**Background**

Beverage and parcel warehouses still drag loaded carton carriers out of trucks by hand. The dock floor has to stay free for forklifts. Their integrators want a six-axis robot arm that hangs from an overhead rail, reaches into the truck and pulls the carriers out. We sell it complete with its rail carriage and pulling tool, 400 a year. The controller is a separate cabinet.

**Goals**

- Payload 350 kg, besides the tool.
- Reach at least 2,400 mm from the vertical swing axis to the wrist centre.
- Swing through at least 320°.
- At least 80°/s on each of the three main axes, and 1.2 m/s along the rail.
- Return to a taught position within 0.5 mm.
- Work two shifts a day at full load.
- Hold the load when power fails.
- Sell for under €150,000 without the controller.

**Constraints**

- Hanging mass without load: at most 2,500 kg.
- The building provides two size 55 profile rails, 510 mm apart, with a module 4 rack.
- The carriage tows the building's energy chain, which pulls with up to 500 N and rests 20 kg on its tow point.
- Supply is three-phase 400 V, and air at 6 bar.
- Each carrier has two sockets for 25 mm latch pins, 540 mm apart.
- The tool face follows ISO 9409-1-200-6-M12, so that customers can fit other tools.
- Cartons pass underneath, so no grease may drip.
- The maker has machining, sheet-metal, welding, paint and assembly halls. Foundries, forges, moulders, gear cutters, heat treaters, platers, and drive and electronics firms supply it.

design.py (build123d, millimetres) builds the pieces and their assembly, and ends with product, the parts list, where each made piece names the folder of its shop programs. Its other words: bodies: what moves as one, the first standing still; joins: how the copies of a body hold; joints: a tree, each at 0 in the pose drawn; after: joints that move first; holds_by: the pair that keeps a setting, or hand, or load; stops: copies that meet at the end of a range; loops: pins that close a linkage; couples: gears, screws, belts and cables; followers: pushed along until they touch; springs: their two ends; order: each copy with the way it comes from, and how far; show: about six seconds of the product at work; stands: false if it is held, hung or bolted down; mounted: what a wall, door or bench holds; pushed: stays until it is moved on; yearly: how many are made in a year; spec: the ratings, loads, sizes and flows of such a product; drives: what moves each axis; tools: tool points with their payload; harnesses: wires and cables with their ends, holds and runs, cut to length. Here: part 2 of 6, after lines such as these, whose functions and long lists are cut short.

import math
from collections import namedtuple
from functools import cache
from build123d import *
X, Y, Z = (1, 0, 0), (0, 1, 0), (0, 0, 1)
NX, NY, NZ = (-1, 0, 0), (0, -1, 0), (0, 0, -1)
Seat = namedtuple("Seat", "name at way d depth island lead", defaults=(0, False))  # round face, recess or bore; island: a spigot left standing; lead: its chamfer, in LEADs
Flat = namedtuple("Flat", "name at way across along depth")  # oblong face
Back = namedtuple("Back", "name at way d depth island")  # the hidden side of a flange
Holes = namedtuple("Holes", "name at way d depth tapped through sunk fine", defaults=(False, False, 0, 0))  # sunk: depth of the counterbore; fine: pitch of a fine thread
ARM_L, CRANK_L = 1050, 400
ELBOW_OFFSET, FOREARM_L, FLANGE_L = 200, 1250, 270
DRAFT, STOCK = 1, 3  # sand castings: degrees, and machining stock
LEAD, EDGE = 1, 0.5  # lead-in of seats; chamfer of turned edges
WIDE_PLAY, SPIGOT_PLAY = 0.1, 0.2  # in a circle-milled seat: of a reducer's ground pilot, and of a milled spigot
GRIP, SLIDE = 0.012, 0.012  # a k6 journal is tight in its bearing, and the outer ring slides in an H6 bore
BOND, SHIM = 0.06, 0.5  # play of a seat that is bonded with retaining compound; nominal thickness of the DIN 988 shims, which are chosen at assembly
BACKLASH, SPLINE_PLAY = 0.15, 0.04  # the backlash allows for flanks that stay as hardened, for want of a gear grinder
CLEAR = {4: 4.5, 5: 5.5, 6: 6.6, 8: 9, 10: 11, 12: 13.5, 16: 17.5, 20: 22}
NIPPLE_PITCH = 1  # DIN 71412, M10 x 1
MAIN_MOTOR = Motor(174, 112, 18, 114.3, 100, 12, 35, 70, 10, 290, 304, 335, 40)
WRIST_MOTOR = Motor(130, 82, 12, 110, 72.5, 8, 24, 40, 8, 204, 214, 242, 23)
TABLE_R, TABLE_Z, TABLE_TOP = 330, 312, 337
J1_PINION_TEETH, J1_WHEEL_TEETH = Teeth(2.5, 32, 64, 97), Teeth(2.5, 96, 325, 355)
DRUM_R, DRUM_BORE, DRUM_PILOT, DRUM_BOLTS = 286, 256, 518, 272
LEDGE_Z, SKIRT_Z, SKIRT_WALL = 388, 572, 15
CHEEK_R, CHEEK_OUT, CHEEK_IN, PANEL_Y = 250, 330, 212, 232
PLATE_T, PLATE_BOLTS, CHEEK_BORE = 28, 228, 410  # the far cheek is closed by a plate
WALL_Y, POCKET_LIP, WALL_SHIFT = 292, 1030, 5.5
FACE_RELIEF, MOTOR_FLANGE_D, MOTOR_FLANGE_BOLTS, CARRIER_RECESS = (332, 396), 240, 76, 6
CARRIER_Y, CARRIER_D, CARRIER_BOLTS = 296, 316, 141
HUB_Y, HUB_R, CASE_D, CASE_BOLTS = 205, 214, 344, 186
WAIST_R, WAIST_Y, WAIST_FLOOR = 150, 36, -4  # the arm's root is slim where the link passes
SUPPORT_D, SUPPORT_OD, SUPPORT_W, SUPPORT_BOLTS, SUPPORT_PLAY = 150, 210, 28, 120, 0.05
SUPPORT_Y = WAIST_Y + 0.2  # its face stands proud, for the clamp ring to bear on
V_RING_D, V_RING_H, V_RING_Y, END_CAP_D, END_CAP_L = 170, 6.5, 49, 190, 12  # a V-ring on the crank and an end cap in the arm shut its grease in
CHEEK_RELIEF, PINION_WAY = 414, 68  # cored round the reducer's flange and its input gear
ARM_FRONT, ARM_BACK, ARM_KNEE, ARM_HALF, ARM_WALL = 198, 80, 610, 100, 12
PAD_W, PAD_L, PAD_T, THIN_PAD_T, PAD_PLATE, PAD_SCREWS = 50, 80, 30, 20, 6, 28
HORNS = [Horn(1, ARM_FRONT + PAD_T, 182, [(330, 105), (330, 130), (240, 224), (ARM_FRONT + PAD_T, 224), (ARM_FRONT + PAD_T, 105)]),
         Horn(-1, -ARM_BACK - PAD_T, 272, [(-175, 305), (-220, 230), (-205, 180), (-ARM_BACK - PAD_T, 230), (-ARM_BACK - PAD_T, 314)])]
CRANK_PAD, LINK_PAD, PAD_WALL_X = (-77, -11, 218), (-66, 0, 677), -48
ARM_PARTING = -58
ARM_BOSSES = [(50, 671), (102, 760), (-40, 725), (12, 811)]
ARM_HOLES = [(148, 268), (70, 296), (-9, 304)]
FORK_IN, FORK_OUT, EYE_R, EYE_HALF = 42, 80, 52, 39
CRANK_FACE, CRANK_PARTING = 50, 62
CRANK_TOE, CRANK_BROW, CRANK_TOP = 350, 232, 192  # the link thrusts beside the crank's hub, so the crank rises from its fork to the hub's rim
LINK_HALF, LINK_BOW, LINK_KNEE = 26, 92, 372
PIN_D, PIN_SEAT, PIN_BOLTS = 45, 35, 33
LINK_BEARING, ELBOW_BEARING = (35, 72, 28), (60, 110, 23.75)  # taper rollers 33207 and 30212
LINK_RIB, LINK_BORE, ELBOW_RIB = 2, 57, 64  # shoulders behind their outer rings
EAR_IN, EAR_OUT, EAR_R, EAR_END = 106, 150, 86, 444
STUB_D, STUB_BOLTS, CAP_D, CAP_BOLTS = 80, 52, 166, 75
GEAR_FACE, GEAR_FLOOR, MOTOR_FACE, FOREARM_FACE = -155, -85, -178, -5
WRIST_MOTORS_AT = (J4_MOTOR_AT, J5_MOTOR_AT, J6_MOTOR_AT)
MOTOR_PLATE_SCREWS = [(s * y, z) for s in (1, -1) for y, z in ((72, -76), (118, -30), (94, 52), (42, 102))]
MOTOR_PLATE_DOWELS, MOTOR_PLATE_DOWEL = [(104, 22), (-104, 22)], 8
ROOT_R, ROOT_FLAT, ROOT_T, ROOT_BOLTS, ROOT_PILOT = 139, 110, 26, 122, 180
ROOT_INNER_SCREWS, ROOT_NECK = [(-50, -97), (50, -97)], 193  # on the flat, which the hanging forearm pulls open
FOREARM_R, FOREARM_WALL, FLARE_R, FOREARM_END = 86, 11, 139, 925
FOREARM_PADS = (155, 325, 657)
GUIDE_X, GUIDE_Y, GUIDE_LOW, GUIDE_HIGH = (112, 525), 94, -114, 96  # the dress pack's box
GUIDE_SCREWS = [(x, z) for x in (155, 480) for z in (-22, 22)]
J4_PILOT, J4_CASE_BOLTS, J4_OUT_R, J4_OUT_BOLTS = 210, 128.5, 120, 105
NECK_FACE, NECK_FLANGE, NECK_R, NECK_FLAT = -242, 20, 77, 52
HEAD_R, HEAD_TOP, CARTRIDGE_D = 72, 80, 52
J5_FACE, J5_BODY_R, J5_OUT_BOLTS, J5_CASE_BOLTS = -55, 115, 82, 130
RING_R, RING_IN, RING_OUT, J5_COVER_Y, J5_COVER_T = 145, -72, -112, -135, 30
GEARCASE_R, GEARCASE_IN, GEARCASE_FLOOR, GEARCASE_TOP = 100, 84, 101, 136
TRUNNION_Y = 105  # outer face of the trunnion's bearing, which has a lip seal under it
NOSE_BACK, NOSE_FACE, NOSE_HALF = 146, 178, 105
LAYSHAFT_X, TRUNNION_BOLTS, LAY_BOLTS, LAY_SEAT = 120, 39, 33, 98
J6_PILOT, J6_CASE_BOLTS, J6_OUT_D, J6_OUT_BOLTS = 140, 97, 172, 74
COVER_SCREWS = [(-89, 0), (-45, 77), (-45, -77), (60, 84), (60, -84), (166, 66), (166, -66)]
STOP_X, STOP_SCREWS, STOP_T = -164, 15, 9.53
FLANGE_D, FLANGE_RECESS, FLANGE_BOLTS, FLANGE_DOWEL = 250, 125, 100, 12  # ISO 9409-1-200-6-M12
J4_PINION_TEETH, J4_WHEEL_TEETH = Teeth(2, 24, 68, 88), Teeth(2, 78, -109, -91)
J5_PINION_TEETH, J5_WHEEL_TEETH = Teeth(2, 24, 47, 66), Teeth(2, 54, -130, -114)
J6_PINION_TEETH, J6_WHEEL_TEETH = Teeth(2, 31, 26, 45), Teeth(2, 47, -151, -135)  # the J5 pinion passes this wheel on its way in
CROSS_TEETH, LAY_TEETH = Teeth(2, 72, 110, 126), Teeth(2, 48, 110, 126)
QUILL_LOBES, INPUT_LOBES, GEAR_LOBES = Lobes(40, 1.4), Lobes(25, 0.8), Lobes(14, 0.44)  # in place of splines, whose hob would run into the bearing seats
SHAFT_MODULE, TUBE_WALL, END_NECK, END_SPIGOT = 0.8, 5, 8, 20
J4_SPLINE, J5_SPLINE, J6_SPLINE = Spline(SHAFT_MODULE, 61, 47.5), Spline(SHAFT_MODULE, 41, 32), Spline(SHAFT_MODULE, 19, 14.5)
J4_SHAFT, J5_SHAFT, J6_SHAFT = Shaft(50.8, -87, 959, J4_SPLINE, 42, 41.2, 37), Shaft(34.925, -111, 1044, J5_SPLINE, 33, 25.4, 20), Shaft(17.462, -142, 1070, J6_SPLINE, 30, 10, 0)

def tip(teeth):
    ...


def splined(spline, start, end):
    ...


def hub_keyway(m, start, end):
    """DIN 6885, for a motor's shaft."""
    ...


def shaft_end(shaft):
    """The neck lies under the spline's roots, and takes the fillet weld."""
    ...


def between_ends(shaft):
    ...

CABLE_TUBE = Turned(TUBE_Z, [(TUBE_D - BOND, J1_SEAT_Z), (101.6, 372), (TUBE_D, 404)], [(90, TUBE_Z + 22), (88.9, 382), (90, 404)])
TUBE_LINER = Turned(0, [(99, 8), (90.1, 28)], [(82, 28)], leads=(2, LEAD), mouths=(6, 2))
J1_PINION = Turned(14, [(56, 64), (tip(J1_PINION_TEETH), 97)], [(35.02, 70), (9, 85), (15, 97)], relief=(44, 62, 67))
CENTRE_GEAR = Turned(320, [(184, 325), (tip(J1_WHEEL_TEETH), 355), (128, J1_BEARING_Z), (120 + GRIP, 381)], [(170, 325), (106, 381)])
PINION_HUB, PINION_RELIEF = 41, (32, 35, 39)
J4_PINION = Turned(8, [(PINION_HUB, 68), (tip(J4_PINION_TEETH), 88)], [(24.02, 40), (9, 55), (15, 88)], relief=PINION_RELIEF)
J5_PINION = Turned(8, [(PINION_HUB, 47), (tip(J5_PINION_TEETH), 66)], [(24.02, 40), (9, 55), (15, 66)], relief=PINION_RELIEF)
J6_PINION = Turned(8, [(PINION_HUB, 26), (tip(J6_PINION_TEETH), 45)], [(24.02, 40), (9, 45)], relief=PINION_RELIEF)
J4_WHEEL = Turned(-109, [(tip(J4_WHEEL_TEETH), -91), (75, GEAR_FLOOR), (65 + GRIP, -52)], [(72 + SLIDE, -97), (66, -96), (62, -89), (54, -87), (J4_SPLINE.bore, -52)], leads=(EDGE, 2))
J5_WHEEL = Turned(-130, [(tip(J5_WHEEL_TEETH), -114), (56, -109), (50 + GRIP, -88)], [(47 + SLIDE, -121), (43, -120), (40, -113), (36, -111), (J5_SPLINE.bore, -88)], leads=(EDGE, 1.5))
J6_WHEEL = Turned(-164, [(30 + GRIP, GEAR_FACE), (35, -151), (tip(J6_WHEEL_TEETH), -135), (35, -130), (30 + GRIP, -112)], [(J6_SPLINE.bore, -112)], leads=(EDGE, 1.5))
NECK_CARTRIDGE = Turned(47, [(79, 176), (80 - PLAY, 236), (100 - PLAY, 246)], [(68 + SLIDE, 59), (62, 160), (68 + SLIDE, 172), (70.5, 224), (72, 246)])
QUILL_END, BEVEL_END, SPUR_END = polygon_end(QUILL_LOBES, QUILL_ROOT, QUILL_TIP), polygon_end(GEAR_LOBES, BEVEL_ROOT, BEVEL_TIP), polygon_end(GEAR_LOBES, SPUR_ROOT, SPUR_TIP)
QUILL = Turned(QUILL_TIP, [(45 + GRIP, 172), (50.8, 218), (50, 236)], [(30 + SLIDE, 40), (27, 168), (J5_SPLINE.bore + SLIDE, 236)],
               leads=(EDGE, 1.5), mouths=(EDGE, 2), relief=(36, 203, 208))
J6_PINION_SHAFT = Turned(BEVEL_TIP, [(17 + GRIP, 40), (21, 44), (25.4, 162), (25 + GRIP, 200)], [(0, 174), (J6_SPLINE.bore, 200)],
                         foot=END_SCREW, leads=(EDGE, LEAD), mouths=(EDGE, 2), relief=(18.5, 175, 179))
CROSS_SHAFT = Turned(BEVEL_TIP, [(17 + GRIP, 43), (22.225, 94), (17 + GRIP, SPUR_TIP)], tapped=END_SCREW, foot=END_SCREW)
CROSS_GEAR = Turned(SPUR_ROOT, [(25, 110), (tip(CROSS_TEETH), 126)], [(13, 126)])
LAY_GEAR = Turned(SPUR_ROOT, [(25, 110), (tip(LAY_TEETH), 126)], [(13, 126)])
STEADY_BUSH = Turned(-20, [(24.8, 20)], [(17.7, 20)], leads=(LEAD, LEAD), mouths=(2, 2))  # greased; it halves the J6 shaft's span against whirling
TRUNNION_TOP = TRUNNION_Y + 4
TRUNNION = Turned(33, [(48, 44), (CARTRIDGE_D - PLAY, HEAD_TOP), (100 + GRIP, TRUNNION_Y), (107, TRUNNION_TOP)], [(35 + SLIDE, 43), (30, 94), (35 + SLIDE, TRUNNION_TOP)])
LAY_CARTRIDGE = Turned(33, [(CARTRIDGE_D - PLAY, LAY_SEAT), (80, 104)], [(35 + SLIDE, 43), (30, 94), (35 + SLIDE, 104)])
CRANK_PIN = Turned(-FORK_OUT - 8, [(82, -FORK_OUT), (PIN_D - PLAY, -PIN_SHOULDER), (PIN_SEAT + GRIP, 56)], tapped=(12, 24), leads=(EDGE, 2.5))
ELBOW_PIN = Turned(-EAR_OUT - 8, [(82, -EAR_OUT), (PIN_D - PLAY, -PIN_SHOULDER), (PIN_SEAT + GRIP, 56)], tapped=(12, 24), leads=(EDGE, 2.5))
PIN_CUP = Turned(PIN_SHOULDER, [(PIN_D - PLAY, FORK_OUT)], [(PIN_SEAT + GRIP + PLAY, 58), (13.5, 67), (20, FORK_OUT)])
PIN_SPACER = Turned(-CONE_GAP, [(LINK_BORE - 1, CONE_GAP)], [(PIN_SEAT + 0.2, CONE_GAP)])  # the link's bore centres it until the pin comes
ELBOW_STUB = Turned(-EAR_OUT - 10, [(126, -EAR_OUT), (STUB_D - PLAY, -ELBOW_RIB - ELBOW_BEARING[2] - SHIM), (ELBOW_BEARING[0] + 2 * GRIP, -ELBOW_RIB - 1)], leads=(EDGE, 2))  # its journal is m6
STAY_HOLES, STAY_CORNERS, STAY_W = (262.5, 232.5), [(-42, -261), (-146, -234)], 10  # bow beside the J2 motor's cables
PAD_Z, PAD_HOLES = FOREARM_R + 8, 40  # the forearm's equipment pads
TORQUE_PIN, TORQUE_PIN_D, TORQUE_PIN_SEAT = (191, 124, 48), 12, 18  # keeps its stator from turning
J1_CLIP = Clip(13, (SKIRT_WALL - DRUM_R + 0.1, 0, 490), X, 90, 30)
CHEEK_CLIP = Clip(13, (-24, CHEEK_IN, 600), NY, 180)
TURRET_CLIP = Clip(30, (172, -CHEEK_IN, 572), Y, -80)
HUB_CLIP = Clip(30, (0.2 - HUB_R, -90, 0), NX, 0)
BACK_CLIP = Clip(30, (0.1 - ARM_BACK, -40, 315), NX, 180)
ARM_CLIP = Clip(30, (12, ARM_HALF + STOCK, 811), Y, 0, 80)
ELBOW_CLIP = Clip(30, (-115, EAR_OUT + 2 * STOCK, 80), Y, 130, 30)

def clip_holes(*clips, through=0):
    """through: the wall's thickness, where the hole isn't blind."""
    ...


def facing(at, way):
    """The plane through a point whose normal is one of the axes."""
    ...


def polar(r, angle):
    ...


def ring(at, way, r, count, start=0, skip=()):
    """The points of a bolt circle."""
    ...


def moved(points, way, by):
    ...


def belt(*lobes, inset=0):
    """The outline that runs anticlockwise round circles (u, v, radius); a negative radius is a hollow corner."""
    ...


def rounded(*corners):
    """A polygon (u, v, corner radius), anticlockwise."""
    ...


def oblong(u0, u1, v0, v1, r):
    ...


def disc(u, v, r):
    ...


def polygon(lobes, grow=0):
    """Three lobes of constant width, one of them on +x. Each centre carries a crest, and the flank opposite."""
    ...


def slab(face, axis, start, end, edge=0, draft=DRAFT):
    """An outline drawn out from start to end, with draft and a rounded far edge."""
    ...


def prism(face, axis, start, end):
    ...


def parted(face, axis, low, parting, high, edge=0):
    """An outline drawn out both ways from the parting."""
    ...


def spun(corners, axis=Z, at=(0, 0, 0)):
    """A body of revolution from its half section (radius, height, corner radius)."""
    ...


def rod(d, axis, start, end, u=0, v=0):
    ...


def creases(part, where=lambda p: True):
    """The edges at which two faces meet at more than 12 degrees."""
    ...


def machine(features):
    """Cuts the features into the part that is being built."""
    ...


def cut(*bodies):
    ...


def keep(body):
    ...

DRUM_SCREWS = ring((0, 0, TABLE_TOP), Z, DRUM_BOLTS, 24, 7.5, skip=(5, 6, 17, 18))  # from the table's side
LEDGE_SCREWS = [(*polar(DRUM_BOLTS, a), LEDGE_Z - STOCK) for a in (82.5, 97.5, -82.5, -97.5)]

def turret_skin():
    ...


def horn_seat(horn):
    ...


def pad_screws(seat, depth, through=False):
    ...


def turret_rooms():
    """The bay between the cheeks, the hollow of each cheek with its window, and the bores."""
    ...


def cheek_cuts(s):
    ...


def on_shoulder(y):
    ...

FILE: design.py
def on_outer_ring(*angles):
    return [p for a in angles for p in ring(on_shoulder(-CHEEK_OUT), NY, PLATE_BOLTS, 1, a)]


FAR_CHEEK_CUTS = [
    Seat("plate seat", [on_shoulder(CHEEK_OUT - PLATE_T)], Y, 2 * CHEEK_R + 2, PLATE_T + 11),
    Seat("plate pilot H7", [on_shoulder(CHEEK_OUT - PLATE_T - 16)], Y, CHEEK_BORE, 16, lead=True),
    Holes("plate screws", ring(on_shoulder(CHEEK_OUT - PLATE_T), Y, PLATE_BOLTS, 12, 15), Y, 16, 32, True),
]
# The outer ring takes the stops that narrow J2's range in a cell, with their switches; the stops' screws stay in it.
STOP_RING = [Holes("stop screws", on_outer_ring(*range(45, 165, 30)), NY, 16, CHEEK_OUT - WALL_Y, True, True), Holes("stop screws", on_outer_ring(*range(165, 405, 30)), NY, 16, 32, True)]
SWITCH_HOLES = on_outer_ring(-22.5, -7.5, 0, 7.5, 22.5, 37.5, 52.5, 60, 67.5, 112.5, 127.5, 142.5, 157.5, 172.5, 180, 187.5, 202.5, 217.5, 300, 322.5)
STAY_SCREWS = [(*polar(PLATE_BOLTS, a), 0) for a in STAY_HOLES]
NEAR_CHEEK_CUTS = [
    Seat("screw face", [on_shoulder(-CHEEK_OUT)], NY, FACE_RELIEF[0] + 30, 6),
    Seat("relief", [on_shoulder(STOCK - CHEEK_OUT)], NY, FACE_RELIEF[1], 6, FACE_RELIEF[0]),
    Seat("motor flange bore", [on_shoulder(1 - WALL_Y)], NY, MOTOR_FLANGE_D + 2 * SPIGOT_PLAY, CHEEK_OUT - WALL_Y + 1, lead=True),
    Back("carrier pilot", [on_shoulder(-CARRIER_Y)], Y, CARRIER_D + WIDE_PLAY, 6, 0),
    Holes("carrier screws", ring(on_shoulder(-CHEEK_OUT), NY, CARRIER_BOLTS, 20), NY, CLEAR[16], CHEEK_OUT - CARRIER_Y, through=True),
    *STOP_RING,
    Holes("switch and stay screws", SWITCH_HOLES + on_outer_ring(*STAY_HOLES), NY, 10, 16, True),
]
TURRET_CUTS = [
    Seat("foot", [(0, 0, TABLE_TOP)], NZ, 600, 16),
    Seat("foot pilot H7", [(0, 0, TABLE_TOP + 10)], NZ, DRUM_PILOT, 10, lead=True),
    *NEAR_CHEEK_CUTS, *FAR_CHEEK_CUTS, *cheek_cuts(-1), *cheek_cuts(1),
    Holes("table screws", DRUM_SCREWS, NZ, 16, 32, True),
    Holes("ledge screws", [(x, y, TABLE_TOP) for x, y, _ in LEDGE_SCREWS], NZ, CLEAR[16], LEDGE_Z - STOCK - TABLE_TOP, through=True),
    *[pad_screws(horn_seat(horn), 16) for horn in HORNS],
    *clip_holes(TURRET_CLIP, CHEEK_CLIP), *clip_holes(J1_CLIP, through=SKIRT_WALL + 0.1),
]


def make_turret():
    with BuildPart() as turret:
        add(turret_skin())
        cut(*turret_rooms())
        machine(TURRET_CUTS)
    return turret.part


CARRIER_SEAT = CARRIER_Y - CHEEK_OUT
SHOULDER_GREASE = [(-106, 0, 0), (106, 0, 0)]


@cache
def shoulder_plate_skin():
    with BuildPart() as plate:
        add(spun([(0, CARRIER_SEAT - STOCK), (152, CARRIER_SEAT - STOCK, 2), (154, -43), (208, -43), (209, -PLATE_T - STOCK, 2), (CHEEK_R + 4, -PLATE_T - STOCK),
                  (CHEEK_R + 3, STOCK), (0, STOCK)]))
    return plate.part


def shoulder_plate_rooms():
    return [rod(PINION_WAY, Z, -70, 35)]


SHOULDER_PLATE_CUTS = [
    Seat("spigot face", [(0, 0, -40)], NZ, 540, 6, 290),
    Seat("flange and spigot", [(0, 0, -PLATE_T)], NZ, 540, 40 - PLATE_T, CHEEK_BORE - SPIGOT_PLAY, True),
    Seat("carrier pilot H7", [(0, 0, CARRIER_SEAT)], NZ, CARRIER_D, 40 + CARRIER_SEAT, lead=True),
    Seat("outer face", [(0, 0, 0)], Z, 540, 6, 380),
    Seat("motor face", [(0, 0, 0)], Z, FACE_RELIEF[1], 6),
    Seat("relief", [(0, 0, -3)], Z, FACE_RELIEF[1], 3, FACE_RELIEF[0]),
    Seat("rim", [(0, 0, -PLATE_T - 1)], Z, 540, PLATE_T + 1, 2 * CHEEK_R, True),
    Seat("motor pilot H7", [(0, 0, -6)], Z, MAIN_MOTOR.pilot, 6, lead=True),
    Holes("cheek screws", ring((0, 0, 0), Z, PLATE_BOLTS, 12, 15), Z, CLEAR[16], PLATE_T, through=True),
    Holes("carrier screws", ring((0, 0, 0), Z, CARRIER_BOLTS, 20), Z, CLEAR[16], -CARRIER_SEAT, through=True),
    Holes("motor screws", ring((0, 0, 0), Z, MAIN_MOTOR.bolts, 4, 45), Z, 12, 21, True),
    Holes("grease inlet", SHOULDER_GREASE[:1], Z, 10, -CARRIER_SEAT, True, True, fine=NIPPLE_PITCH),
    Holes("grease outlet", SHOULDER_GREASE[1:], Z, 10, -CARRIER_SEAT, True, True),
]


def make_shoulder_plate():
    with BuildPart() as plate:
        add(shoulder_plate_skin())
        cut(*shoulder_plate_rooms())
        machine(SHOULDER_PLATE_CUTS)
    return plate.part


def arm_beam(wall=0):
    """The box girder of the upper arm, or with a wall the room inside it."""
    end = (0, ARM_L - (130 if wall else 0), ARM_BACK)
    side = belt((0, 0, ARM_BACK), (ARM_FRONT - 80, 70, 80), (ARM_FRONT - 200, ARM_KNEE - 20, 200), end, inset=wall)
    near, far = wall - ARM_HALF, ARM_HALF - wall
    front = rounded((near - 50, -200, 0), (far - 70, -200, 0), (far - 70, 225, 80), (far, 380, 80), (far, 1200, 0), (near, 1200, 0), (near, ARM_KNEE - 15, 60), (near - 50, 200, 60))
    with BuildPart() as beam:
        add(parted(side, Y, -170, ARM_PARTING, 120))
        keep(prism(front, X, -200, 300))
        fillet(creases(beam.part), 8 if wall else 16)
    return beam.part


@cache
def arm_skin():
    with BuildPart() as arm:
        add(spun([(0, -HUB_Y - STOCK), (HUB_R - 3, -HUB_Y - STOCK), (HUB_R, ARM_PARTING), (HUB_R - 0.3, -44, 12), (WAIST_R + 0.5, -44, 12), (WAIST_R - 1, WAIST_Y + STOCK), (0, WAIST_Y + STOCK)], Y))
        add(arm_beam())
        add(parted(disc(0, ARM_L, 70), Y, -ARM_HALF - STOCK - 1, ARM_PARTING, ARM_HALF + STOCK + 1))
        for s in (1, -1):
            add([slab(disc(x, z, 18), Y, s * (ARM_HALF - 2), s * (ARM_HALF + 2 * STOCK), draft=20) for x, z in ARM_BOSSES])
        add(slab(oblong(142, 180, 308, 414, 6), Y, -115, -141, 3, draft=4))  # pad for a label
    return arm.part


ARM_WAY_IN, ARM_WAY_OUT = (ARM_PARTING, 450), (70, 540)  # the harness goes in at the back (y, z) and out at the far side (x, z)


@cache
def arm_rooms():
    with BuildPart() as room:
        add(arm_beam(ARM_WALL))
        cut(*[prism(oblong(-ARM_BACK, PAD_WALL_X, z - PAD_L / 2 - 10, z + PAD_L / 2 + 10, 8), Y, -160, ARM_HALF) for _, _, z in (CRANK_PAD, LINK_PAD)])  # ribs behind the buffers
        cut(spun([(0, WAIST_FLOOR), (WAIST_R - 20, WAIST_FLOOR, 8), (WAIST_R - 18, 16, 8), (WAIST_R, 20), (0, 20)], Y))  # boss round the support bearing, with a rounded root
        add(spun([(0, -HUB_Y - 35), (CASE_D / 2 - STOCK, -HUB_Y - 35), (CASE_D / 2 - STOCK, -160), (HUB_R - 18, -142, 8), (HUB_R - 18, -60, 10), (WAIST_R - 18, -60, 26), (WAIST_R - 18, WAIST_FLOOR, 10),
                  (END_CAP_D / 2 - STOCK, WAIST_FLOOR), (END_CAP_D / 2 - STOCK, WAIST_Y + 35), (0, WAIST_Y + 35)], Y))
        add(prism(belt((ARM_WAY_IN[0], ARM_WAY_IN[1] - 62, 32), (ARM_WAY_IN[0], ARM_WAY_IN[1] + 62, 32)), X, -ARM_BACK - 35, -ARM_BACK + 30))
        add(prism(oblong(ARM_WAY_OUT[0] - 45, ARM_WAY_OUT[0] + 45, ARM_WAY_OUT[1] - 80, ARM_WAY_OUT[1] + 80, 40), Y, 60, ARM_HALF + 35))
    return [room.part, rod(98, Y, -ARM_HALF - 35, ARM_HALF + 35, 0, ARM_L)]


def arm_side_y(z):
    """The sloping near face of the arm."""
    return -ARM_HALF - 50 * (ARM_KNEE - 15 - z) / (ARM_KNEE - 15 - 200)


def arm_end_cuts(s):
    way = (0, s, 0)
    return [
        Seat("elbow face", [(0, s * (ARM_HALF + 1), ARM_L)], way, 150, 8),
        Seat("elbow bearing seat", [(0, s * ELBOW_RIB, ARM_L)], way, ELBOW_BEARING[1] + BOND, ARM_HALF + 1 - ELBOW_RIB, lead=True),
        Seat("boss faces", [(x, s * (ARM_HALF + STOCK), z) for x, z in ARM_BOSSES], way, 40, 6),
        Holes("equipment holes", [(x, s * (ARM_HALF + STOCK), z) for x, z in ARM_BOSSES if s < 0 or z != ARM_CLIP.at[2]], way, 10, ARM_WALL + STOCK, True, True),
    ]


ARM_CUTS = [
    Seat("reducer face", [(0, -HUB_Y, 0)], NY, 440, 8),
    Seat("reducer pilot H7", [(0, -153, 0)], NY, CASE_D, HUB_Y - 153, lead=True),
    Seat("clamp ring face", [(0, WAIST_Y, 0)], Y, 310, 8),
    Seat("support bearing seat", [(0, SUPPORT_Y - SUPPORT_W, 0)], Y, SUPPORT_OD + SUPPORT_PLAY, WAIST_Y - SUPPORT_Y + SUPPORT_W, lead=True),
    Seat("end cap seat H8", [(0, WAIST_FLOOR - 1, 0)], Y, END_CAP_D, SUPPORT_Y - SUPPORT_W - WAIST_FLOOR + 1, lead=True),
    *[f for p in (CRANK_PAD, LINK_PAD) for f in (Flat("buffer seat", [p], NX, PAD_W + 2, PAD_L + 2, 16), pad_screws(Location(facing(p, NX)), PAD_WALL_X - p[0], True))],
    *arm_end_cuts(-1), *arm_end_cuts(1),
    Holes("reducer screws", ring((0, -HUB_Y, 0), NY, CASE_BOLTS, 24), NY, 12, 24, True),
    Holes("clamp ring screws", ring((0, WAIST_Y, 0), Y, SUPPORT_BOLTS, 8), Y, 6, 15, True),
    Holes("fixture holes", [(x, round(arm_side_y(z)) - 2, z) for x, z in ARM_HOLES], NY, 10, ARM_WALL + 4, True, True),
    *clip_holes(HUB_CLIP, through=18), *clip_holes(BACK_CLIP, ARM_CLIP, through=ARM_WALL + 4),
]


def make_upper_arm():
    with BuildPart() as arm:
        add(arm_skin())
        cut(*arm_rooms())
        machine(ARM_CUTS)
    return arm.part


@cache
def crank_skin():
    with BuildPart() as crank:
        add(spun([(0, WAIST_Y - SUPPORT_W - STOCK), (78, WAIST_Y - SUPPORT_W - STOCK), (79, WAIST_Y - STOCK, 2), (88, WAIST_Y - STOCK), (89, CRANK_FACE, 3), (HUB_R - 0.3, CRANK_FACE, 6), (HUB_R, CRANK_PARTING),
                  (HUB_R - 3, HUB_Y + STOCK), (0, HUB_Y + STOCK)], Y))
        add(parted(belt((-CRANK_L + 20, -6, 48), (-150, -95, 50), (-120, 110, 40), (-247, 108, -60)), Y, CRANK_FACE + 2, CRANK_PARTING, HUB_Y, 6)
            & spun([(0, 0), (480, 0), (480, FORK_OUT - 2), (CRANK_TOE, FORK_OUT - 2, 20), (CRANK_BROW, CRANK_TOP, 20), (0, CRANK_TOP)], Y))
        add(parted(belt((-CRANK_L, 0, EYE_R), (-345, -36, 42), (-272, -76, 20), (-242, 3, 12), (-304, 31, 20)), Y, -FORK_OUT - STOCK, CRANK_PARTING, FORK_OUT + STOCK, 6))  # its slanted heel meets the arm's buffer
        cut(slab(rounded((-266, -160, 6), (-200, -160, 6), (-200, 80, 6), (-398, 80, 6), (-266, 8, 20)), Y, -FORK_OUT - 10, -FORK_IN))  # way for the harness
    return crank.part


def crank_rooms():
    return [spun([(0, 22), (56, 22, 10), (66, 72, 32), (HUB_R - 20, 72, 12), (HUB_R - 20, 150, 8), (CASE_D / 2 - STOCK, 166), (CASE_D / 2 - STOCK, HUB_Y + 35), (0, HUB_Y + 35)], Y),
            prism(oblong(-520, -292, -FORK_IN, FORK_IN, 12), Z, -150, 110),
            prism(rounded((-310, -6, 0), (-240, 42, 0), (-240, 110, 0), (-310, 110, 0)), Y, -FORK_IN, FORK_IN)]  # way for the folded link


CRANK_CUTS = [
    Seat("reducer face", [(0, HUB_Y, 0)], Y, 440, 8),
    Seat("reducer pilot H7", [(0, 155, 0)], Y, CASE_D, HUB_Y - 155, lead=True),
    Seat("pin flange seat", [(-CRANK_L, FORK_OUT, 0)], Y, 86, 6),
    Seat("far pin bore H7", [(-CRANK_L, FORK_IN - 1, 0)], Y, PIN_D, FORK_OUT - FORK_IN + 1, lead=True),
    Seat("stub face", [(0, SUPPORT_Y - SUPPORT_W, 0)], NY, 170, 6),
    Seat("bearing stub", [(0, SUPPORT_Y, 0)], NY, 190, SUPPORT_W, SUPPORT_D + 3 * GRIP, True),
    Seat("V-ring seat", [(0, V_RING_Y, 0)], NY, V_RING_D + 36, V_RING_Y - SUPPORT_Y, V_RING_D, True),
    Seat("pin end face", [(-CRANK_L, -FORK_OUT, 0)], NY, 56, 6),
    Seat("near pin bore H7", [(-CRANK_L, 1 - FORK_IN, 0)], NY, PIN_D, FORK_OUT - FORK_IN + 1, lead=True),
    Holes("reducer screws", ring((0, HUB_Y, 0), Y, CASE_BOLTS, 24), Y, 12, 24, True),
    Holes("pin screws", ring((-CRANK_L, FORK_OUT, 0), Y, PIN_BOLTS, 4, 45), Y, 6, 15, True),
]


def make_crank():
    with BuildPart() as crank:
        add(crank_skin())
        cut(*crank_rooms())
        machine(CRANK_CUTS)
    return crank.part


@cache
def link_skin():
    bow = belt((0, 0, EYE_R - 2), (-LINK_BOW + 60 + 150, LINK_KNEE, -150), (0, ARM_L, EYE_R - 2), (-LINK_BOW - 60 + 260, LINK_KNEE, 260))
    with BuildPart() as link:
        add(parted(bow, Y, -LINK_HALF, 0, LINK_HALF, 7))
        add([parted(disc(0, z, EYE_R), Y, -EYE_HALF - STOCK, 0, EYE_HALF + STOCK) for z in (0, ARM_L)])
    return link.part


def link_rooms():
    return [rod(LINK_BORE - 2 * STOCK, Y, -EYE_HALF - 30, EYE_HALF + 30, 0, z) for z in (0, ARM_L)]


LINK_CUTS = [f for s in (1, -1) for f in (
    Seat("eye faces", [(0, s * EYE_HALF, z) for z in (0, ARM_L)], (0, s, 0), 112, 6),
    Seat("bearing seats N7", [(0, s * LINK_RIB, z) for z in (0, ARM_L)], (0, s, 0), LINK_BEARING[1] - 2 * GRIP, EYE_HALF - LINK_RIB, lead=True))]
LINK_CUTS.append(Seat("spacer bores", [(0, LINK_RIB + 1, z) for z in (0, ARM_L)], NY, LINK_BORE, 2 * LINK_RIB + 1))


def make_rear_link():
    with BuildPart() as link:
        add(link_skin())
        cut(*link_rooms())
        machine(LINK_CUTS)
    return link.part


ROOT_RING, ROOT_PAIR = ring((FOREARM_FACE, 0, 0), X, ROOT_BOLTS, 16, skip=(11, 12, 13)), [(FOREARM_FACE, y, z) for y, z in ROOT_INNER_SCREWS]  # from the forearm's axis
ROOT_SCREWS = ROOT_RING + ROOT_PAIR
WRIST_PINIONS = list(zip(WRIST_MOTORS_AT, (J4_PINION_TEETH, J5_PINION_TEETH, J6_PINION_TEETH)))
EAR_BOSSES = [(-212, 24), (-279, 25), (-68, 80), (-115, 80)]


@cache
def elbow_skin():
    ears = belt((0, 0, EAR_R), (-30, 100, -10), (-60, 110, 18), (-140, 110, 20), (-171, 74, -10), (-EAR_END + 44, 20, 44), (-EAR_END + 44, -36, 44))
    case = rounded((-120, 84, 10), (120, 84, 10), (120, 256, 30), (52, 344, 30), (-52, 344, 30), (-120, 256, 30))
    axis = (0, 0, ELBOW_OFFSET)
    with BuildPart() as elbow:
        add(prism(case, X, -200, -50) & parted(oblong(GEAR_FACE - 6, -69, 60, 343, 10), Y, -160, 0, 160))
        fillet(creases(elbow.part, lambda p: p.X > -80 and p.Z > 100), 5)
        add(parted(ears, Y, -EAR_OUT - STOCK, 0, EAR_OUT + STOCK, 7))
        add(parted(oblong(GEAR_FACE - 5.5, -97, 118, 234, 14), Y, -146, 0, 146, 10))  # swell over the side pinions
        add(parted(belt((-100, 80, 10), (14, 60, 14), (10, 104, -20), (-20, 140, 10), (-100, 140, 10)), Y, -140, 0, 140, 6))  # ties the forearm's flange to the ears
        add(spun([(0, -75), (111, -75), (111, -38, 4), (ROOT_R, -35, 4), (ROOT_R, FOREARM_FACE + 12), (0, FOREARM_FACE + 12)], X, axis)
            & parted(oblong(-90, FOREARM_FACE + 6, 60, 400, 10), Y, -160, 0, 160))
        for s in (1, -1):
            add([slab(disc(x, z, 18), Y, s * (EAR_OUT + 1), s * (EAR_OUT + 3 * STOCK), draft=20) for x, z in EAR_BOSSES])
    return elbow.part

@cache
def elbow_rooms():
    """The bay for arm and link between the ears, and the gear room."""
    with BuildPart() as bay:
        add(prism(rounded((-520, -150, 0), (150, -150, 0), (150, ELBOW_OFFSET - ROOT_FLAT, 0), (-60, ELBOW_OFFSET - ROOT_FLAT, 40), (-170, 42, 40), (-325, 42, 8), (-325, 120, 0), (-520, 120, 0)), Y, -EAR_IN, EAR_IN))
        for back, half in ((-520, 114), (-270, 128)):  # the ears are thicker round the link's pin
            add(parted(rounded((back, -150, 20), (-95, -150, 20), (-95, 36, 30), (back, 36, 20)), Y, -half, 0, half, 6))
        for s in (1, -1):
            cut(rod(84, Y, s * FORK_IN, s * 140, -CRANK_L, 0))
    with BuildPart() as gears:
        add(rod(168, X, GEAR_FACE - 45, GEAR_FLOOR - STOCK, 0, ELBOW_OFFSET))
        add([rod(tip(teeth) + 8, X, GEAR_FACE - 45, GEAR_FLOOR - STOCK, y, ELBOW_OFFSET + z) for (y, z), teeth in WRIST_PINIONS])
        add(rod(90, X, GEAR_FLOOR - 10, FOREARM_FACE + 45, 0, ELBOW_OFFSET))
    return [bay.part, gears.part]


BRACKET_SCREWS = [(-334, -30), (-334, 45)]
USER_SOCKET, MANIFOLD = (-404, 20), (-20, 32)  # on the bracket's face (x, z) and on its leg (z, height)


def ear_cuts(s):
    way = (0, s, 0)
    return [
        Seat("cap face", [(0, s * EAR_OUT, 0)], way, CAP_D + 2, 14),
        Seat("stub bore H7", [(0, s * (EAR_IN - 1), 0)], way, STUB_D, EAR_OUT - EAR_IN + 1, lead=True),
        Flat("rear face", [(-390, s * EAR_OUT, -8)], way, 140, 180, 6),
        Seat("pin counterbore", [(-CRANK_L, s * FORK_OUT, 0)], way, 47, EAR_OUT - FORK_OUT),
        Seat("pin bore H7", [(-CRANK_L, s * (FORK_IN - 1), 0)], way, PIN_D, FORK_OUT - FORK_IN + 1),
        Seat("boss faces", [(x, s * (EAR_OUT + 2 * STOCK), z) for x, z in EAR_BOSSES], way, 40, 6),
        Holes("grease ports", [(-118, s * 146, 170)], way, 10, 46, True, True),
        Holes("stub screws", ring((0, s * EAR_OUT, 0), way, STUB_BOLTS, 6), way, 10, 20, True),
        Holes("cap screws", ring((0, s * EAR_OUT, 0), way, CAP_BOLTS, 4), way, 5, 12, True),
        Holes("equipment holes", [(x, s * (EAR_OUT + 2 * STOCK), z) for x, z in EAR_BOSSES if s < 0 or x != ELBOW_CLIP.at[0]], way, 10, 16, True),
    ]


ELBOW_CUTS = [
    *ear_cuts(1), *ear_cuts(-1),
    Seat("forearm face", [(FOREARM_FACE, 0, ELBOW_OFFSET)], X, 2 * ROOT_R + 4, 10),
    Seat("forearm pilot H7", [(FOREARM_FACE - 6, 0, ELBOW_OFFSET)], X, ROOT_PILOT, 6, lead=True),
    Flat("motor plate face", [(GEAR_FACE, 0, 220)], NX, 330, 284, 12),
    Seat("gear room floor", [(GEAR_FLOOR, 0, ELBOW_OFFSET)], NX, 124, 6),
    Seat("bearing seat H7", [(GEAR_FLOOR + 18, 0, ELBOW_OFFSET)], NX, 100, 18, lead=True),
    Seat("seal seat H7", [(GEAR_FLOOR + 29, 0, ELBOW_OFFSET)], NX, 95, 11),
    Holes("dowels H7", [(GEAR_FACE, y, ELBOW_OFFSET + z) for y, z in MOTOR_PLATE_DOWELS], NX, MOTOR_PLATE_DOWEL, 14),
    Holes("pin screws", ring((-CRANK_L, EAR_OUT, 0), Y, PIN_BOLTS, 4, 45), Y, 6, 15, True),
    Holes("bracket screws", [(x, -EAR_OUT, z) for x, z in BRACKET_SCREWS], NY, 6, 12, True),
    Holes("forearm screws", moved(ROOT_SCREWS, Z, ELBOW_OFFSET), X, 12, 19, True),
    Holes("motor plate screws", [(GEAR_FACE, y, ELBOW_OFFSET + z) for y, z in MOTOR_PLATE_SCREWS], NX, 8, 20, True),
    *clip_holes(ELBOW_CLIP),
]


def make_elbow_housing():
    with BuildPart() as elbow:
        add(elbow_skin())
        cut(*elbow_rooms())
        machine(ELBOW_CUTS)
    return elbow.part


@cache
def motor_plate_skin():
    half = [(139, -112, 14), (139, 44, 14), (106, 72, 20), (70, 84, 20), (70, 180, 20)]
    with BuildPart() as plate:
        add(slab(rounded(*half, *[(-y, z, r) for y, z, r in half[::-1]]), X, GEAR_FACE + STOCK, MOTOR_FACE - STOCK))
    return plate.part


MOTOR_PLATE_CUTS = [
    Flat("joint face", [(GEAR_FACE, 0, 34)], X, 290, 304, 6),
    Seat("bearing seat H7", [(GEAR_FACE - 9 - SHIM, 0, 0)], X, 47 + SLIDE, 9 + SHIM, lead=True),
    Seat("bearing relief", [(GEAR_FACE - 11, 0, 0)], X, 42, 2),
    Flat("motor face", [(MOTOR_FACE, 0, 34)], NX, 290, 304, 8),
    Seat("motor pilots H7", [(MOTOR_FACE + 6, y, z) for y, z in WRIST_MOTORS_AT], NX, WRIST_MOTOR.pilot, 6, lead=True),
    *[Seat("pinion hole", [(GEAR_FACE + 0.5, y, z)], NX, tip(teeth) + 4, 18) for (y, z), teeth in WRIST_PINIONS],
    Seat("counterbores", [(GEAR_FACE - 8, y, z) for y, z in MOTOR_PLATE_SCREWS], NX, 15, 16),
    Holes("dowels H7", [(GEAR_FACE, y, z) for y, z in MOTOR_PLATE_DOWELS], X, MOTOR_PLATE_DOWEL + 0.02, 11),
    Holes("fixing screws", [(GEAR_FACE, y, z) for y, z in MOTOR_PLATE_SCREWS], X, CLEAR[8], 8, through=True),
    Holes("motor screws", [p for y, z in WRIST_MOTORS_AT for p in ring((MOTOR_FACE, y, z), NX, WRIST_MOTOR.bolts, 4, 45)], NX, 8, 15.5, True),
]


def make_motor_plate():
    with BuildPart() as plate:
        add(motor_plate_skin())
        machine(MOTOR_PLATE_CUTS)
    return plate.part


FOREARM_DRAIN = (884, 11 - FLARE_R, 0)


@cache
def forearm_skin():
    face, r = FOREARM_FACE + ROOT_T + STOCK, FOREARM_R
    with BuildPart() as forearm:
        add(spun([(0, -30), (ROOT_R, -30), (ROOT_R, face), (r + 7, face + 4, 8), (r + 5, 78, 20), (r + 9, 92, 8), (r, 112, 30), (r, 762, 20), (r + 4, 778, 12), (r + 1, 796, 20), (r + 2, 816, 20),
                  (FLARE_R, 884, 24), (FLARE_R, FOREARM_END + 20), (0, FOREARM_END + 20)], X))
        keep(parted(rounded((FOREARM_FACE - 10, -ROOT_FLAT - 1, 4), (60, -ROOT_FLAT - 1, 8), (60, -200, 8), (FOREARM_END + 5.5, -200, 8), (FOREARM_END + 5.5, 200, 8), (FOREARM_FACE - 10, 200, 8)), Y, -160, 0, 160))
        add([parted(oblong(x - 17, x + 17, 40, r + 11, 9), Y, -58, 0, 58, 7) for x in FOREARM_PADS])
        add([slab(oblong(x - 17, x + 17, -39, 39, 14), Y, 60, GUIDE_Y + STOCK, draft=3) for x in {x for x, _ in GUIDE_SCREWS}])
    return forearm.part


def forearm_rooms():
    r = FOREARM_R - FOREARM_WALL
    return [spun([(0, -80), (r, -80), (r, 826, 30), (J4_PILOT / 2 - STOCK, 866, 20), (J4_PILOT / 2 - STOCK, FOREARM_END + 70), (0, FOREARM_END + 70)], X)]


FOREARM_CUTS = [
    Seat("spigot face", [(FOREARM_FACE - 5, 0, 0)], NX, 310, 10),
    Seat("root face and spigot", [(FOREARM_FACE, 0, 0)], NX, 310, 5, ROOT_PILOT - SPIGOT_PLAY, True),
    Back("screw face", [(FOREARM_FACE + ROOT_T, 0, 0)], X, 300, 10, ROOT_NECK),
    Seat("reducer face", [(FOREARM_END, 0, 0)], X, 300, 10),
    Seat("reducer pilot H7", [(FOREARM_END - 10, 0, 0)], X, J4_PILOT, 10, lead=True),
    Flat("equipment pads", [(x, 0, PAD_Z) for x in FOREARM_PADS], Z, 50, 140, 6),
    Flat("guide pads", [(x, GUIDE_Y, 0) for x in sorted({x for x, _ in GUIDE_SCREWS})], Y, 50, 100, 6),
    Seat("drain spot face", [FOREARM_DRAIN], NY, 24, 14),
    Holes("root screws", ROOT_SCREWS, NX, CLEAR[12], ROOT_T, through=True),
    Holes("reducer screws", ring((FOREARM_END, 0, 0), X, J4_CASE_BOLTS, 16), X, 8, 22, True),
    Holes("equipment holes", [(x, y, PAD_Z) for x in FOREARM_PADS for y in (-PAD_HOLES, PAD_HOLES)], Z, 10, 15, True),
    Holes("guide screws", [(x, GUIDE_Y, z) for x, z in GUIDE_SCREWS], Y, 6, 12, True),
    Holes("drain", [FOREARM_DRAIN], NY, 10, 28, True, True),
]


def make_forearm():
    with BuildPart() as forearm:
        add(forearm_skin())
        cut(*forearm_rooms())
        machine(FOREARM_CUTS)
    return forearm.part


@cache
def wrist_body_skin():
    face = NECK_FACE + NECK_FLANGE + STOCK
    flats = rounded((-270, -130, 0), (-214, -130, 0), (-208, -NECK_R - 6, 0), (-192, -NECK_FLAT - STOCK, 10), (-30, -NECK_FLAT - STOCK, 0),
                    (-30, NECK_FLAT + STOCK, 0), (-192, NECK_FLAT + STOCK, 10), (-208, NECK_R + 6, 0), (-214, 130, 0), (-270, 130, 0))
    with BuildPart() as body:
        add(spun([(0, NECK_FACE - 12), (J4_OUT_R, NECK_FACE - 12), (J4_OUT_R, face), (NECK_R, face + 3, 8), (NECK_R, -168, 30), (62, -132, 30), (62, -20), (0, -20)], X))
        keep(prism(flats, Y, -140, 140))
        add(spun([(0, J5_FACE - 12), (J5_BODY_R, J5_FACE - 12), (J5_BODY_R, -34, 6), (HEAD_R, -22, 8), (HEAD_R, HEAD_TOP + 12), (0, HEAD_TOP + 12)], Y)
            & parted(oblong(-140, 140, J5_FACE - 5, HEAD_TOP + 4.5, 6), Z, -140, 0, 140))
        keep(parted(oblong(NECK_FACE - 5, 150, -150, 150, 6), Z, -140, 0, 140))
    return body.part


@cache
def wrist_body_rooms():
    with BuildPart() as room:
        add(spun([(0, NECK_FACE - 50), (37, NECK_FACE - 50), (37, -184), (42, -178), (42, -10), (0, -10)], X))
        add(spun([(0, J5_FACE - 45), (46, J5_FACE - 45), (46, 44, 6), (CARTRIDGE_D / 2 - STOCK, 44), (CARTRIDGE_D / 2 - STOCK, HEAD_TOP + 45), (0, HEAD_TOP + 45)], Y))
    return [room.part]


WRIST_BODY_CUTS = [
    Seat("flange face", [(NECK_FACE, 0, 0)], NX, 256, 10),
    Seat("cartridge recess H7", [(NECK_FACE + 6, 0, 0)], NX, 100, 6, lead=True),
    Seat("cartridge bore H7", [(-176, 0, 0)], NX, 80, 60, lead=True),
    Back("screw face", [(NECK_FACE + NECK_FLANGE, 0, 0)], X, 250, 10, 2 * J4_OUT_BOLTS - 22),
    Seat("reducer face", [(0, J5_FACE, 0)], NY, 2 * J5_BODY_R + 6, 12),
    Seat("reducer pilot H7", [(0, J5_FACE + 6, 0)], NY, 100, 6, lead=True),
    Seat("trunnion face", [(0, HEAD_TOP, 0)], Y, 156, 8),
    Seat("trunnion bore H7", [(0, 42, 0)], Y, CARTRIDGE_D, HEAD_TOP - 42, lead=True),
    *[Flat("stop seat", [(STOP_X + 20, 0, s * NECK_FLAT)], (0, 0, s), 90, 130, 8) for s in (1, -1)],
    Holes("flange screws", ring((NECK_FACE, 0, 0), NX, J4_OUT_BOLTS, 16, 11.25), NX, CLEAR[10], NECK_FLANGE, through=True),
    Holes("reducer screws", ring((0, J5_FACE, 0), NY, J5_OUT_BOLTS, 12, skip=(6,)), NY, 10, 17.5, True),
    Holes("trunnion screws", ring((0, HEAD_TOP, 0), Y, TRUNNION_BOLTS, 6), Y, 6, 14, True),
    *[Holes("stop screws", [(STOP_X, y, s * NECK_FLAT) for y in (-STOP_SCREWS, STOP_SCREWS)], (0, 0, s), 5, 8, True) for s in (1, -1)],
    *[Holes("grease ports", [(-112, 0, s * NECK_FLAT)], (0, 0, s), 10, 10.5, True, True) for s in (1, -1)],
]


def make_wrist_body():
    with BuildPart() as body:
        add(wrist_body_skin())
        cut(*wrist_body_rooms())
        machine(WRIST_BODY_CUTS)
    return body.part


def gearcase_outline(inset=0):
    return belt((0, 0, GEARCASE_R), (150, -50, 42), (150, 50, 42), inset=inset)


@cache
def fork_skin():
    """The tilting housing: reducer ring, nose plate, bevel drum and gear cheek. Its inner faces are formed by a core."""
    nose = NOSE_FACE + 6
    with BuildPart() as fork:
        add(slab(belt((0, 0, RING_R), (nose - 24, -NOSE_HALF + 22, 20), (nose - 24, NOSE_HALF - 22, 20)), Y, RING_OUT - 10, RING_IN, 6, draft=0))
        add(slab(gearcase_outline(), Y, GEARCASE_TOP + 10, 109, 5, draft=0))
        add(slab(belt((0, 0, 90), (LAYSHAFT_X - 4, 0, 64)), Y, 112, GEARCASE_IN, 6, draft=0))
        add(slab(oblong(RING_OUT + 4, 114, -NOSE_HALF, NOSE_HALF, 26), X, nose, NOSE_BACK, 8, draft=0) & parted(oblong(100, nose - 1, -150, 150, 6), Z, -150, 0, 150))
        add(spun([(0, -80), (42, -80), (42, 90), (0, 90)], Y, (LAYSHAFT_X, 0, 0)))
        add(spun([(0, 122), (40, 122), (70, NOSE_BACK + 1), (0, NOSE_BACK + 1)], X))
        cut(spun([(0, RING_IN), (J5_BODY_R + 4, RING_IN), (J5_BODY_R + 4, -31, 8), (HEAD_R + 4, -18.5), (0, -18.5)], Y))  # sweep of the wrist body
        keep(parted(oblong(-170, 191.5, RING_OUT - 5.5, GEARCASE_TOP + 5, 4), Z, -160, 0, 160))
    return fork.part


def fork_rooms():
    return [rod(2 * (J5_BODY_R - STOCK), Y, RING_OUT - 45, RING_IN + 5), rod(110, Y, GEARCASE_IN - 5, GEARCASE_TOP + 45),
            rod(47, Y, 8, GEARCASE_TOP + 45, LAYSHAFT_X) + rod(58, X, LAYSHAFT_X + 5, NOSE_FACE + 55)]


FORK_CUTS = [
    Seat("reducer face", [(0, RING_OUT, 0)], NY, 440, 10),
    Seat("reducer bore H7", [(0, RING_IN + 1, 0)], NY, 2 * J5_BODY_R, RING_IN + 1 - RING_OUT, lead=True),
    Flat("cover face", [(46, GEARCASE_TOP, 0)], Y, 310, 220, 10),
    Seat("wheel pocket", [(0, TRUNNION_Y, 0)], Y, 156, GEARCASE_TOP - TRUNNION_Y),
    Seat("pinion pocket", [(LAYSHAFT_X, GEARCASE_FLOOR, 0)], Y, 106, GEARCASE_TOP - GEARCASE_FLOOR),
    Seat("seal seat H8", [(0, GEARCASE_IN - 1, 0)], Y, 120, TRUNNION_Y - GEARCASE_IN + 1),
    Seat("bearing seat", [(0, TRUNNION_Y - 13, 0)], Y, 125 + BOND, 13, lead=True),
    Seat("cartridge recess", [(LAYSHAFT_X, LAY_SEAT, 0)], Y, 82, GEARCASE_FLOOR - LAY_SEAT),
    Seat("cartridge bore H7", [(LAYSHAFT_X, 20, 0)], Y, CARTRIDGE_D, LAY_SEAT - 20, lead=True),
    Seat("J6 reducer face", [(NOSE_FACE, 0, 0)], X, 2 * NOSE_HALF + 4, 16),
    Seat("J6 reducer pilot H7", [(NOSE_FACE - 9, 0, 0)], X, J6_PILOT, 9, lead=True),
    Holes("reducer screws", ring((0, RING_OUT, 0), NY, J5_CASE_BOLTS, 16) + ring((0, RING_OUT, 0), NY, J5_CASE_BOLTS, 4, 11.25), NY, 8, 20, True),
    Holes("cover screws", [(x, GEARCASE_TOP, z) for x, z in COVER_SCREWS], Y, 6, 14, True),
    Holes("cartridge screws", ring((LAYSHAFT_X, LAY_SEAT, 0), Y, LAY_BOLTS, 4, 45), Y, 5, 9, True),
    Holes("torque pin H7", [TORQUE_PIN], X, TORQUE_PIN_D, TORQUE_PIN_SEAT),
    Holes("J6 reducer screws", ring((NOSE_FACE, 0, 0), X, J6_CASE_BOLTS, 12, 15), X, 8, 16, True),
    *[f for s in (1, -1) for f in (  # to the spur gears and to the last bevel pair
        Holes("grease ports", [(0, 122, s * GEARCASE_R)], (0, 0, s), 10, 23, True, True),
        Holes("grease ports", [(162, 0, s * NOSE_HALF)], (0, 0, s), 10, 14, True),
        Holes("grease ways", [(162, 0, s * NOSE_HALF)], (0, 0, s), 7, 77, through=True))],
]


def make_wrist_fork():
    with BuildPart() as fork:
        add(fork_skin())
        cut(*fork_rooms())
        machine(FORK_CUTS)
    return fork.part


@cache
def bend_cover_skin():
    with BuildPart() as cover:
        add(spun([(0, -STOCK), (RING_R, -STOCK), (RING_R - 1, J5_COVER_T - 4, 12), (60, J5_COVER_T, 300), (0, J5_COVER_T)]))
    return cover.part


def bend_cover_rooms():
    return [parted(disc(0, 0, J5_BODY_R - STOCK), Z, -25, -STOCK, 16, 5)]


BEND_COVER_CUTS = [
    Flat("joint face", [(0, 0, 0)], NZ, 2 * RING_R + 8, 2 * RING_R + 8, 8),
    Seat("pilot", [(0, 0, 11)], NZ, 2 * J5_BODY_R, 11, lead=True),
    Seat("screw pockets", ring((0, 0, 15), Z, J5_CASE_BOLTS, 16), Z, 17, 16),
    Seat("grease spot face", [(0, 0, J5_COVER_T - STOCK)], Z, 30, 6),
    Holes("screws", ring((0, 0, 0), NZ, J5_CASE_BOLTS, 16), NZ, CLEAR[8], 15, through=True),
    Holes("grease ports", [(0, 0, J5_COVER_T - STOCK)], Z, 10, 11, True, True),
]


def make_bend_cover():
    with BuildPart() as cover:
        add(bend_cover_skin())
        cut(*bend_cover_rooms())
        machine(BEND_COVER_CUTS)
    return cover.part


# ================================================================ turned pieces and gears
def steps(start, sizes):
    """(diameter, from, to) of each step."""
    return [(d, a, b) for (d, b), a in zip(sizes, [start] + [z for _, z in sizes])]


def contour(start, sizes, side, ends=()):
    """The points (r, z) of an outside (side 1) or a bore (side -1), with every standing edge chamfered."""
    points, rows = [], steps(start, sizes)
    for k, (d, a, b) in enumerate(rows):
        drilled_hole = side < 0 and d < 24
        drops = [EDGE if n in (-1, len(rows)) else 0 if drilled_hole else side * (d - rows[n][0]) / 2 for n in (k - 1, k + 1)]
        first, last = (0 if drop <= 0 or not d else EDGE if drop >= 2 * EDGE else drop for drop in drops)
        if ends and d:
            first, last = first if k else ends[0], last if k + 1 < len(rows) else ends[1]
        points += [(d / 2 - side * first, a), (d / 2, a + first), (d / 2, b - last), (d / 2 - side * last, b)]
    return [p for p, q in zip(points, [(-1, 0)] + points) if math.dist(p, q) > 1e-6]


def outside_contour(sizes):
    points = contour(sizes.start, sizes.outside, 1, sizes.leads)
    return points[:1] + points[4:] if sizes.nose else points


def end_holes(sizes):
    ends = ((sizes.tapped, sizes.outside[-1][1], Z), (sizes.foot, sizes.start, NZ))
    return [Holes("end screw", [(0, 0, z)], way, *thread, True) for thread, z, way in ends if thread]


def turned(sizes):
    end = sizes.outside[-1][1]
    with BuildPart() as piece:
        with BuildSketch(Plane.XZ):
            Polygon(*outside_contour(sizes), *contour(sizes.start, sizes.inside or [(0, end)], -1, sizes.mouths)[::-1], align=None)
        revolve(axis=Axis.Z)
        if sizes.relief:
            cut(rod(sizes.relief[0], Z, *sizes.relief[1:]))
        machine(end_holes(sizes))
    return piece.part


def tooth_outline(module, count, stretch=1, backlash=BACKLASH, depth=2.25):
    """Involute teeth of 20 degrees, one on +x, as flanks of (rise over the pitch circle, angle). stretch: back-cone radius over pitch radius of a bevel gear."""
    pitch = module * count * stretch / 2
    base, root = pitch * math.cos(math.radians(20)), pitch - 1.25 * module
    roll = lambda r: math.degrees(math.sqrt(max(r / base, 1) ** 2 - 1) - math.acos(min(base / r, 1)))
    half = math.degrees((math.pi * module - backlash) / 4 / pitch) + roll(pitch)
    radii = [root + depth * module * k / 6 for k in range(7)]
    return [[(r - pitch, 360 * k / count + s * stretch * (half - roll(r))) for r in radii[::-s]] for k in range(count) for s in (-1, 1)]


def toothed_wire(flanks):
    return Wire([e for a, b in zip(flanks, flanks[1:] + flanks[:1]) for e in (Edge.make_spline(a), Edge.make_line(a[-1], b[0]))])


def cut_teeth(teeth):
    pitch = teeth.module * teeth.count / 2
    flanks = [[Vector(*polar(pitch + rise + 0.02 * (rise > 0.99 * teeth.module), a)) for rise, a in flank] for flank in tooth_outline(teeth.module, teeth.count)]
    cut(prism(Face(Wire.make_circle(pitch + 4 * teeth.module), [toothed_wire(flanks)]), Z, teeth.start, teeth.end))


def cut_keyway(way):
    cut(prism(oblong(0, way.reach, -way.width / 2, way.width / 2, 0), Z, way.start, way.end))


def hexagon(flats):
    return rounded(*[(*polar(flats / math.sqrt(3), 60 * k), 0) for k in range(6)])


def hub_flanks(spline):
    pitch = spline.module * spline.count / 2
    return [[Vector(*polar(pitch + rise, a)) for rise, a in flank] for flank in tooth_outline(spline.module, spline.count, 1, BACKLASH - 2 * SPLINE_PLAY, 2.5)]


def cut_hub_spline(spline):
    cut(prism(Face(toothed_wire(hub_flanks(spline))), Z, spline.start, spline.end))


def gear(blank, *teeth, keyway=None, hub=None, lobes=None, milled=()):
    """A gear or a splined shaft. hub, lobes: the spline or the polygon in its bore."""
    with BuildPart() as wheel:
        add(turned(blank))
        for row in teeth:
            cut_teeth(row)
        if keyway:
            cut_keyway(keyway)
        if hub:
            cut_hub_spline(hub)
        if lobes:
            cut(prism(polygon(lobes), Z, blank.start, blank.outside[-1][1]))
        machine(milled)
    return wheel.part


def drilled(blank, holes):
    with BuildPart() as piece:
        add(turned(blank))
        machine(holes)
    return piece.part


MAIN_KEYWAY, WRIST_KEYWAY = hub_keyway(MAIN_MOTOR, J1_PINION.start, J1_PINION.relief[1]), hub_keyway(WRIST_MOTOR, J4_PINION.start, PINION_RELIEF[1])
J4_HUB, J5_HUB, J6_HUB = (splined(spline, *steps(wheel.start, wheel.inside)[-1][1:]) for spline, wheel in ((J4_SPLINE, J4_WHEEL), (J5_SPLINE, J5_WHEEL), (J6_SPLINE, J6_WHEEL)))
J6_BAR_HOLES = [Holes("seat", [(0, 0, z)], way, J6_SHAFT.seat, END_SPIGOT + 1) for z, way in zip(between_ends(J6_SHAFT), (NZ, Z))]
QUILL_SOCKET, J6_SOCKET = (splined(spline, shaft.relief[2], shaft.outside[-1][1]) for spline, shaft in ((J5_SPLINE, QUILL), (J6_SPLINE, J6_PINION_SHAFT)))
CENTRE_GEAR_HOLES = [Holes("screws", ring((0, 0, 355), Z, 74, 8), Z, CLEAR[8], 30, through=True)]
TRUNNION_HOLES = [Holes("screws", ring((0, 0, TRUNNION_TOP), Z, TRUNNION_BOLTS, 6), Z, CLEAR[6], TRUNNION_TOP - HEAD_TOP, through=True, sunk=11)]
LAY_HOLES = [Holes("screws", ring((0, 0, 104), Z, LAY_BOLTS, 4, 45), Z, CLEAR[5], 104 - LAY_SEAT, through=True)]
CRANK_PIN_HOLES, ELBOW_PIN_HOLES = ([Holes("screws", ring((0, 0, pin.start), NZ, PIN_BOLTS, 4, 45), NZ, CLEAR[6], 8, through=True)] for pin in (CRANK_PIN, ELBOW_PIN))
STUB_HOLES = [Holes("screws", ring((0, 0, ELBOW_STUB.start), NZ, STUB_BOLTS, 6), NZ, CLEAR[10], 10, through=True)]
CAP_HOLES = [Holes("screws", ring((0, 0, 25), Z, CAP_BOLTS, 4), Z, CLEAR[5], 25, through=True, sunk=4)]
FLANGE_HOLES = [
    Holes("carrier screws", ring((0, 0, 0), Z, J6_OUT_BOLTS, 12, 15), Z, CLEAR[10], 22, through=True, sunk=11),
    Holes("tool screws", ring((0, 0, 0), Z, FLANGE_BOLTS, 6), Z, 12, 26, True, True),
    Holes("dowel H7", [(0, FLANGE_BOLTS, 0)], Z, FLANGE_DOWEL, 26, through=True),
]


def make_cable_tube():
    return turned(CABLE_TUBE)


def make_tube_liner():
    return turned(TUBE_LINER)


def make_j1_pinion():
    return gear(J1_PINION, J1_PINION_TEETH, keyway=MAIN_KEYWAY)


def make_centre_gear():
    return gear(CENTRE_GEAR, J1_WHEEL_TEETH, milled=CENTRE_GEAR_HOLES)


def make_j4_pinion():
    return gear(J4_PINION, J4_PINION_TEETH, keyway=WRIST_KEYWAY)


def make_j5_pinion():
    return gear(J5_PINION, J5_PINION_TEETH, keyway=WRIST_KEYWAY)


def make_j6_pinion():
    return gear(J6_PINION, J6_PINION_TEETH, keyway=WRIST_KEYWAY)


def make_j4_wheel():
    return gear(J4_WHEEL, J4_WHEEL_TEETH, hub=J4_HUB)


def make_j5_wheel():
    return gear(J5_WHEEL, J5_WHEEL_TEETH, hub=J5_HUB)


def make_j6_wheel():
    return gear(J6_WHEEL, J6_WHEEL_TEETH, hub=J6_HUB)


def make_cross_gear():
    return gear(CROSS_GEAR, CROSS_TEETH, lobes=GEAR_LOBES)


def make_lay_gear():
    return gear(LAY_GEAR, LAY_TEETH, lobes=GEAR_LOBES)


def end_seats(shaft):
    start, end = between_ends(shaft)
    return (start, start + END_SPIGOT + 1), (end - END_SPIGOT - 1, end)


def drive_tube(shaft):
    with BuildPart() as tube:
        add(rod(shaft.d, Z, *between_ends(shaft)))
        cut(rod(shaft.d - 2 * TUBE_WALL, Z, *between_ends(shaft)), *[rod(shaft.seat, Z, *seat) for seat in end_seats(shaft)])
    return tube.part


def splined_end(shaft):
    return gear(shaft_end(shaft), splined(shaft.spline, 0, shaft.length))


def make_j4_shaft_end():
    return splined_end(J4_SHAFT)


def make_j5_shaft_end():
    return splined_end(J5_SHAFT)


def make_j6_shaft_end():
    return splined_end(J6_SHAFT)


def make_j4_drive_tube():
    return drive_tube(J4_SHAFT)


def make_j5_drive_tube():
    return drive_tube(J5_SHAFT)


def make_j6_drive_shaft():
    return finished(rod(J6_SHAFT.d, Z, *between_ends(J6_SHAFT)), J6_BAR_HOLES)


def make_steady_bush():
    return turned(STEADY_BUSH)


def make_neck_cartridge():
    return turned(NECK_CARTRIDGE)


def make_quill():
    return gear(QUILL, hub=QUILL_SOCKET, milled=[QUILL_END])


def make_j6_pinion_shaft():
    return gear(J6_PINION_SHAFT, hub=J6_SOCKET, milled=[BEVEL_END])


def make_cross_shaft():
    return gear(CROSS_SHAFT, milled=[BEVEL_END, SPUR_END])


def make_trunnion():
    return drilled(TRUNNION, TRUNNION_HOLES)


def make_lay_cartridge():
    return drilled(LAY_CARTRIDGE, LAY_HOLES)


def make_crank_pin():
    return drilled(CRANK_PIN, CRANK_PIN_HOLES)


def make_elbow_pin():
    return drilled(ELBOW_PIN, ELBOW_PIN_HOLES)


def make_pin_spacer():
    return turned(PIN_SPACER)


def make_pin_cup():
    return turned(PIN_CUP)


def make_elbow_stub():
    return drilled(ELBOW_STUB, STUB_HOLES)
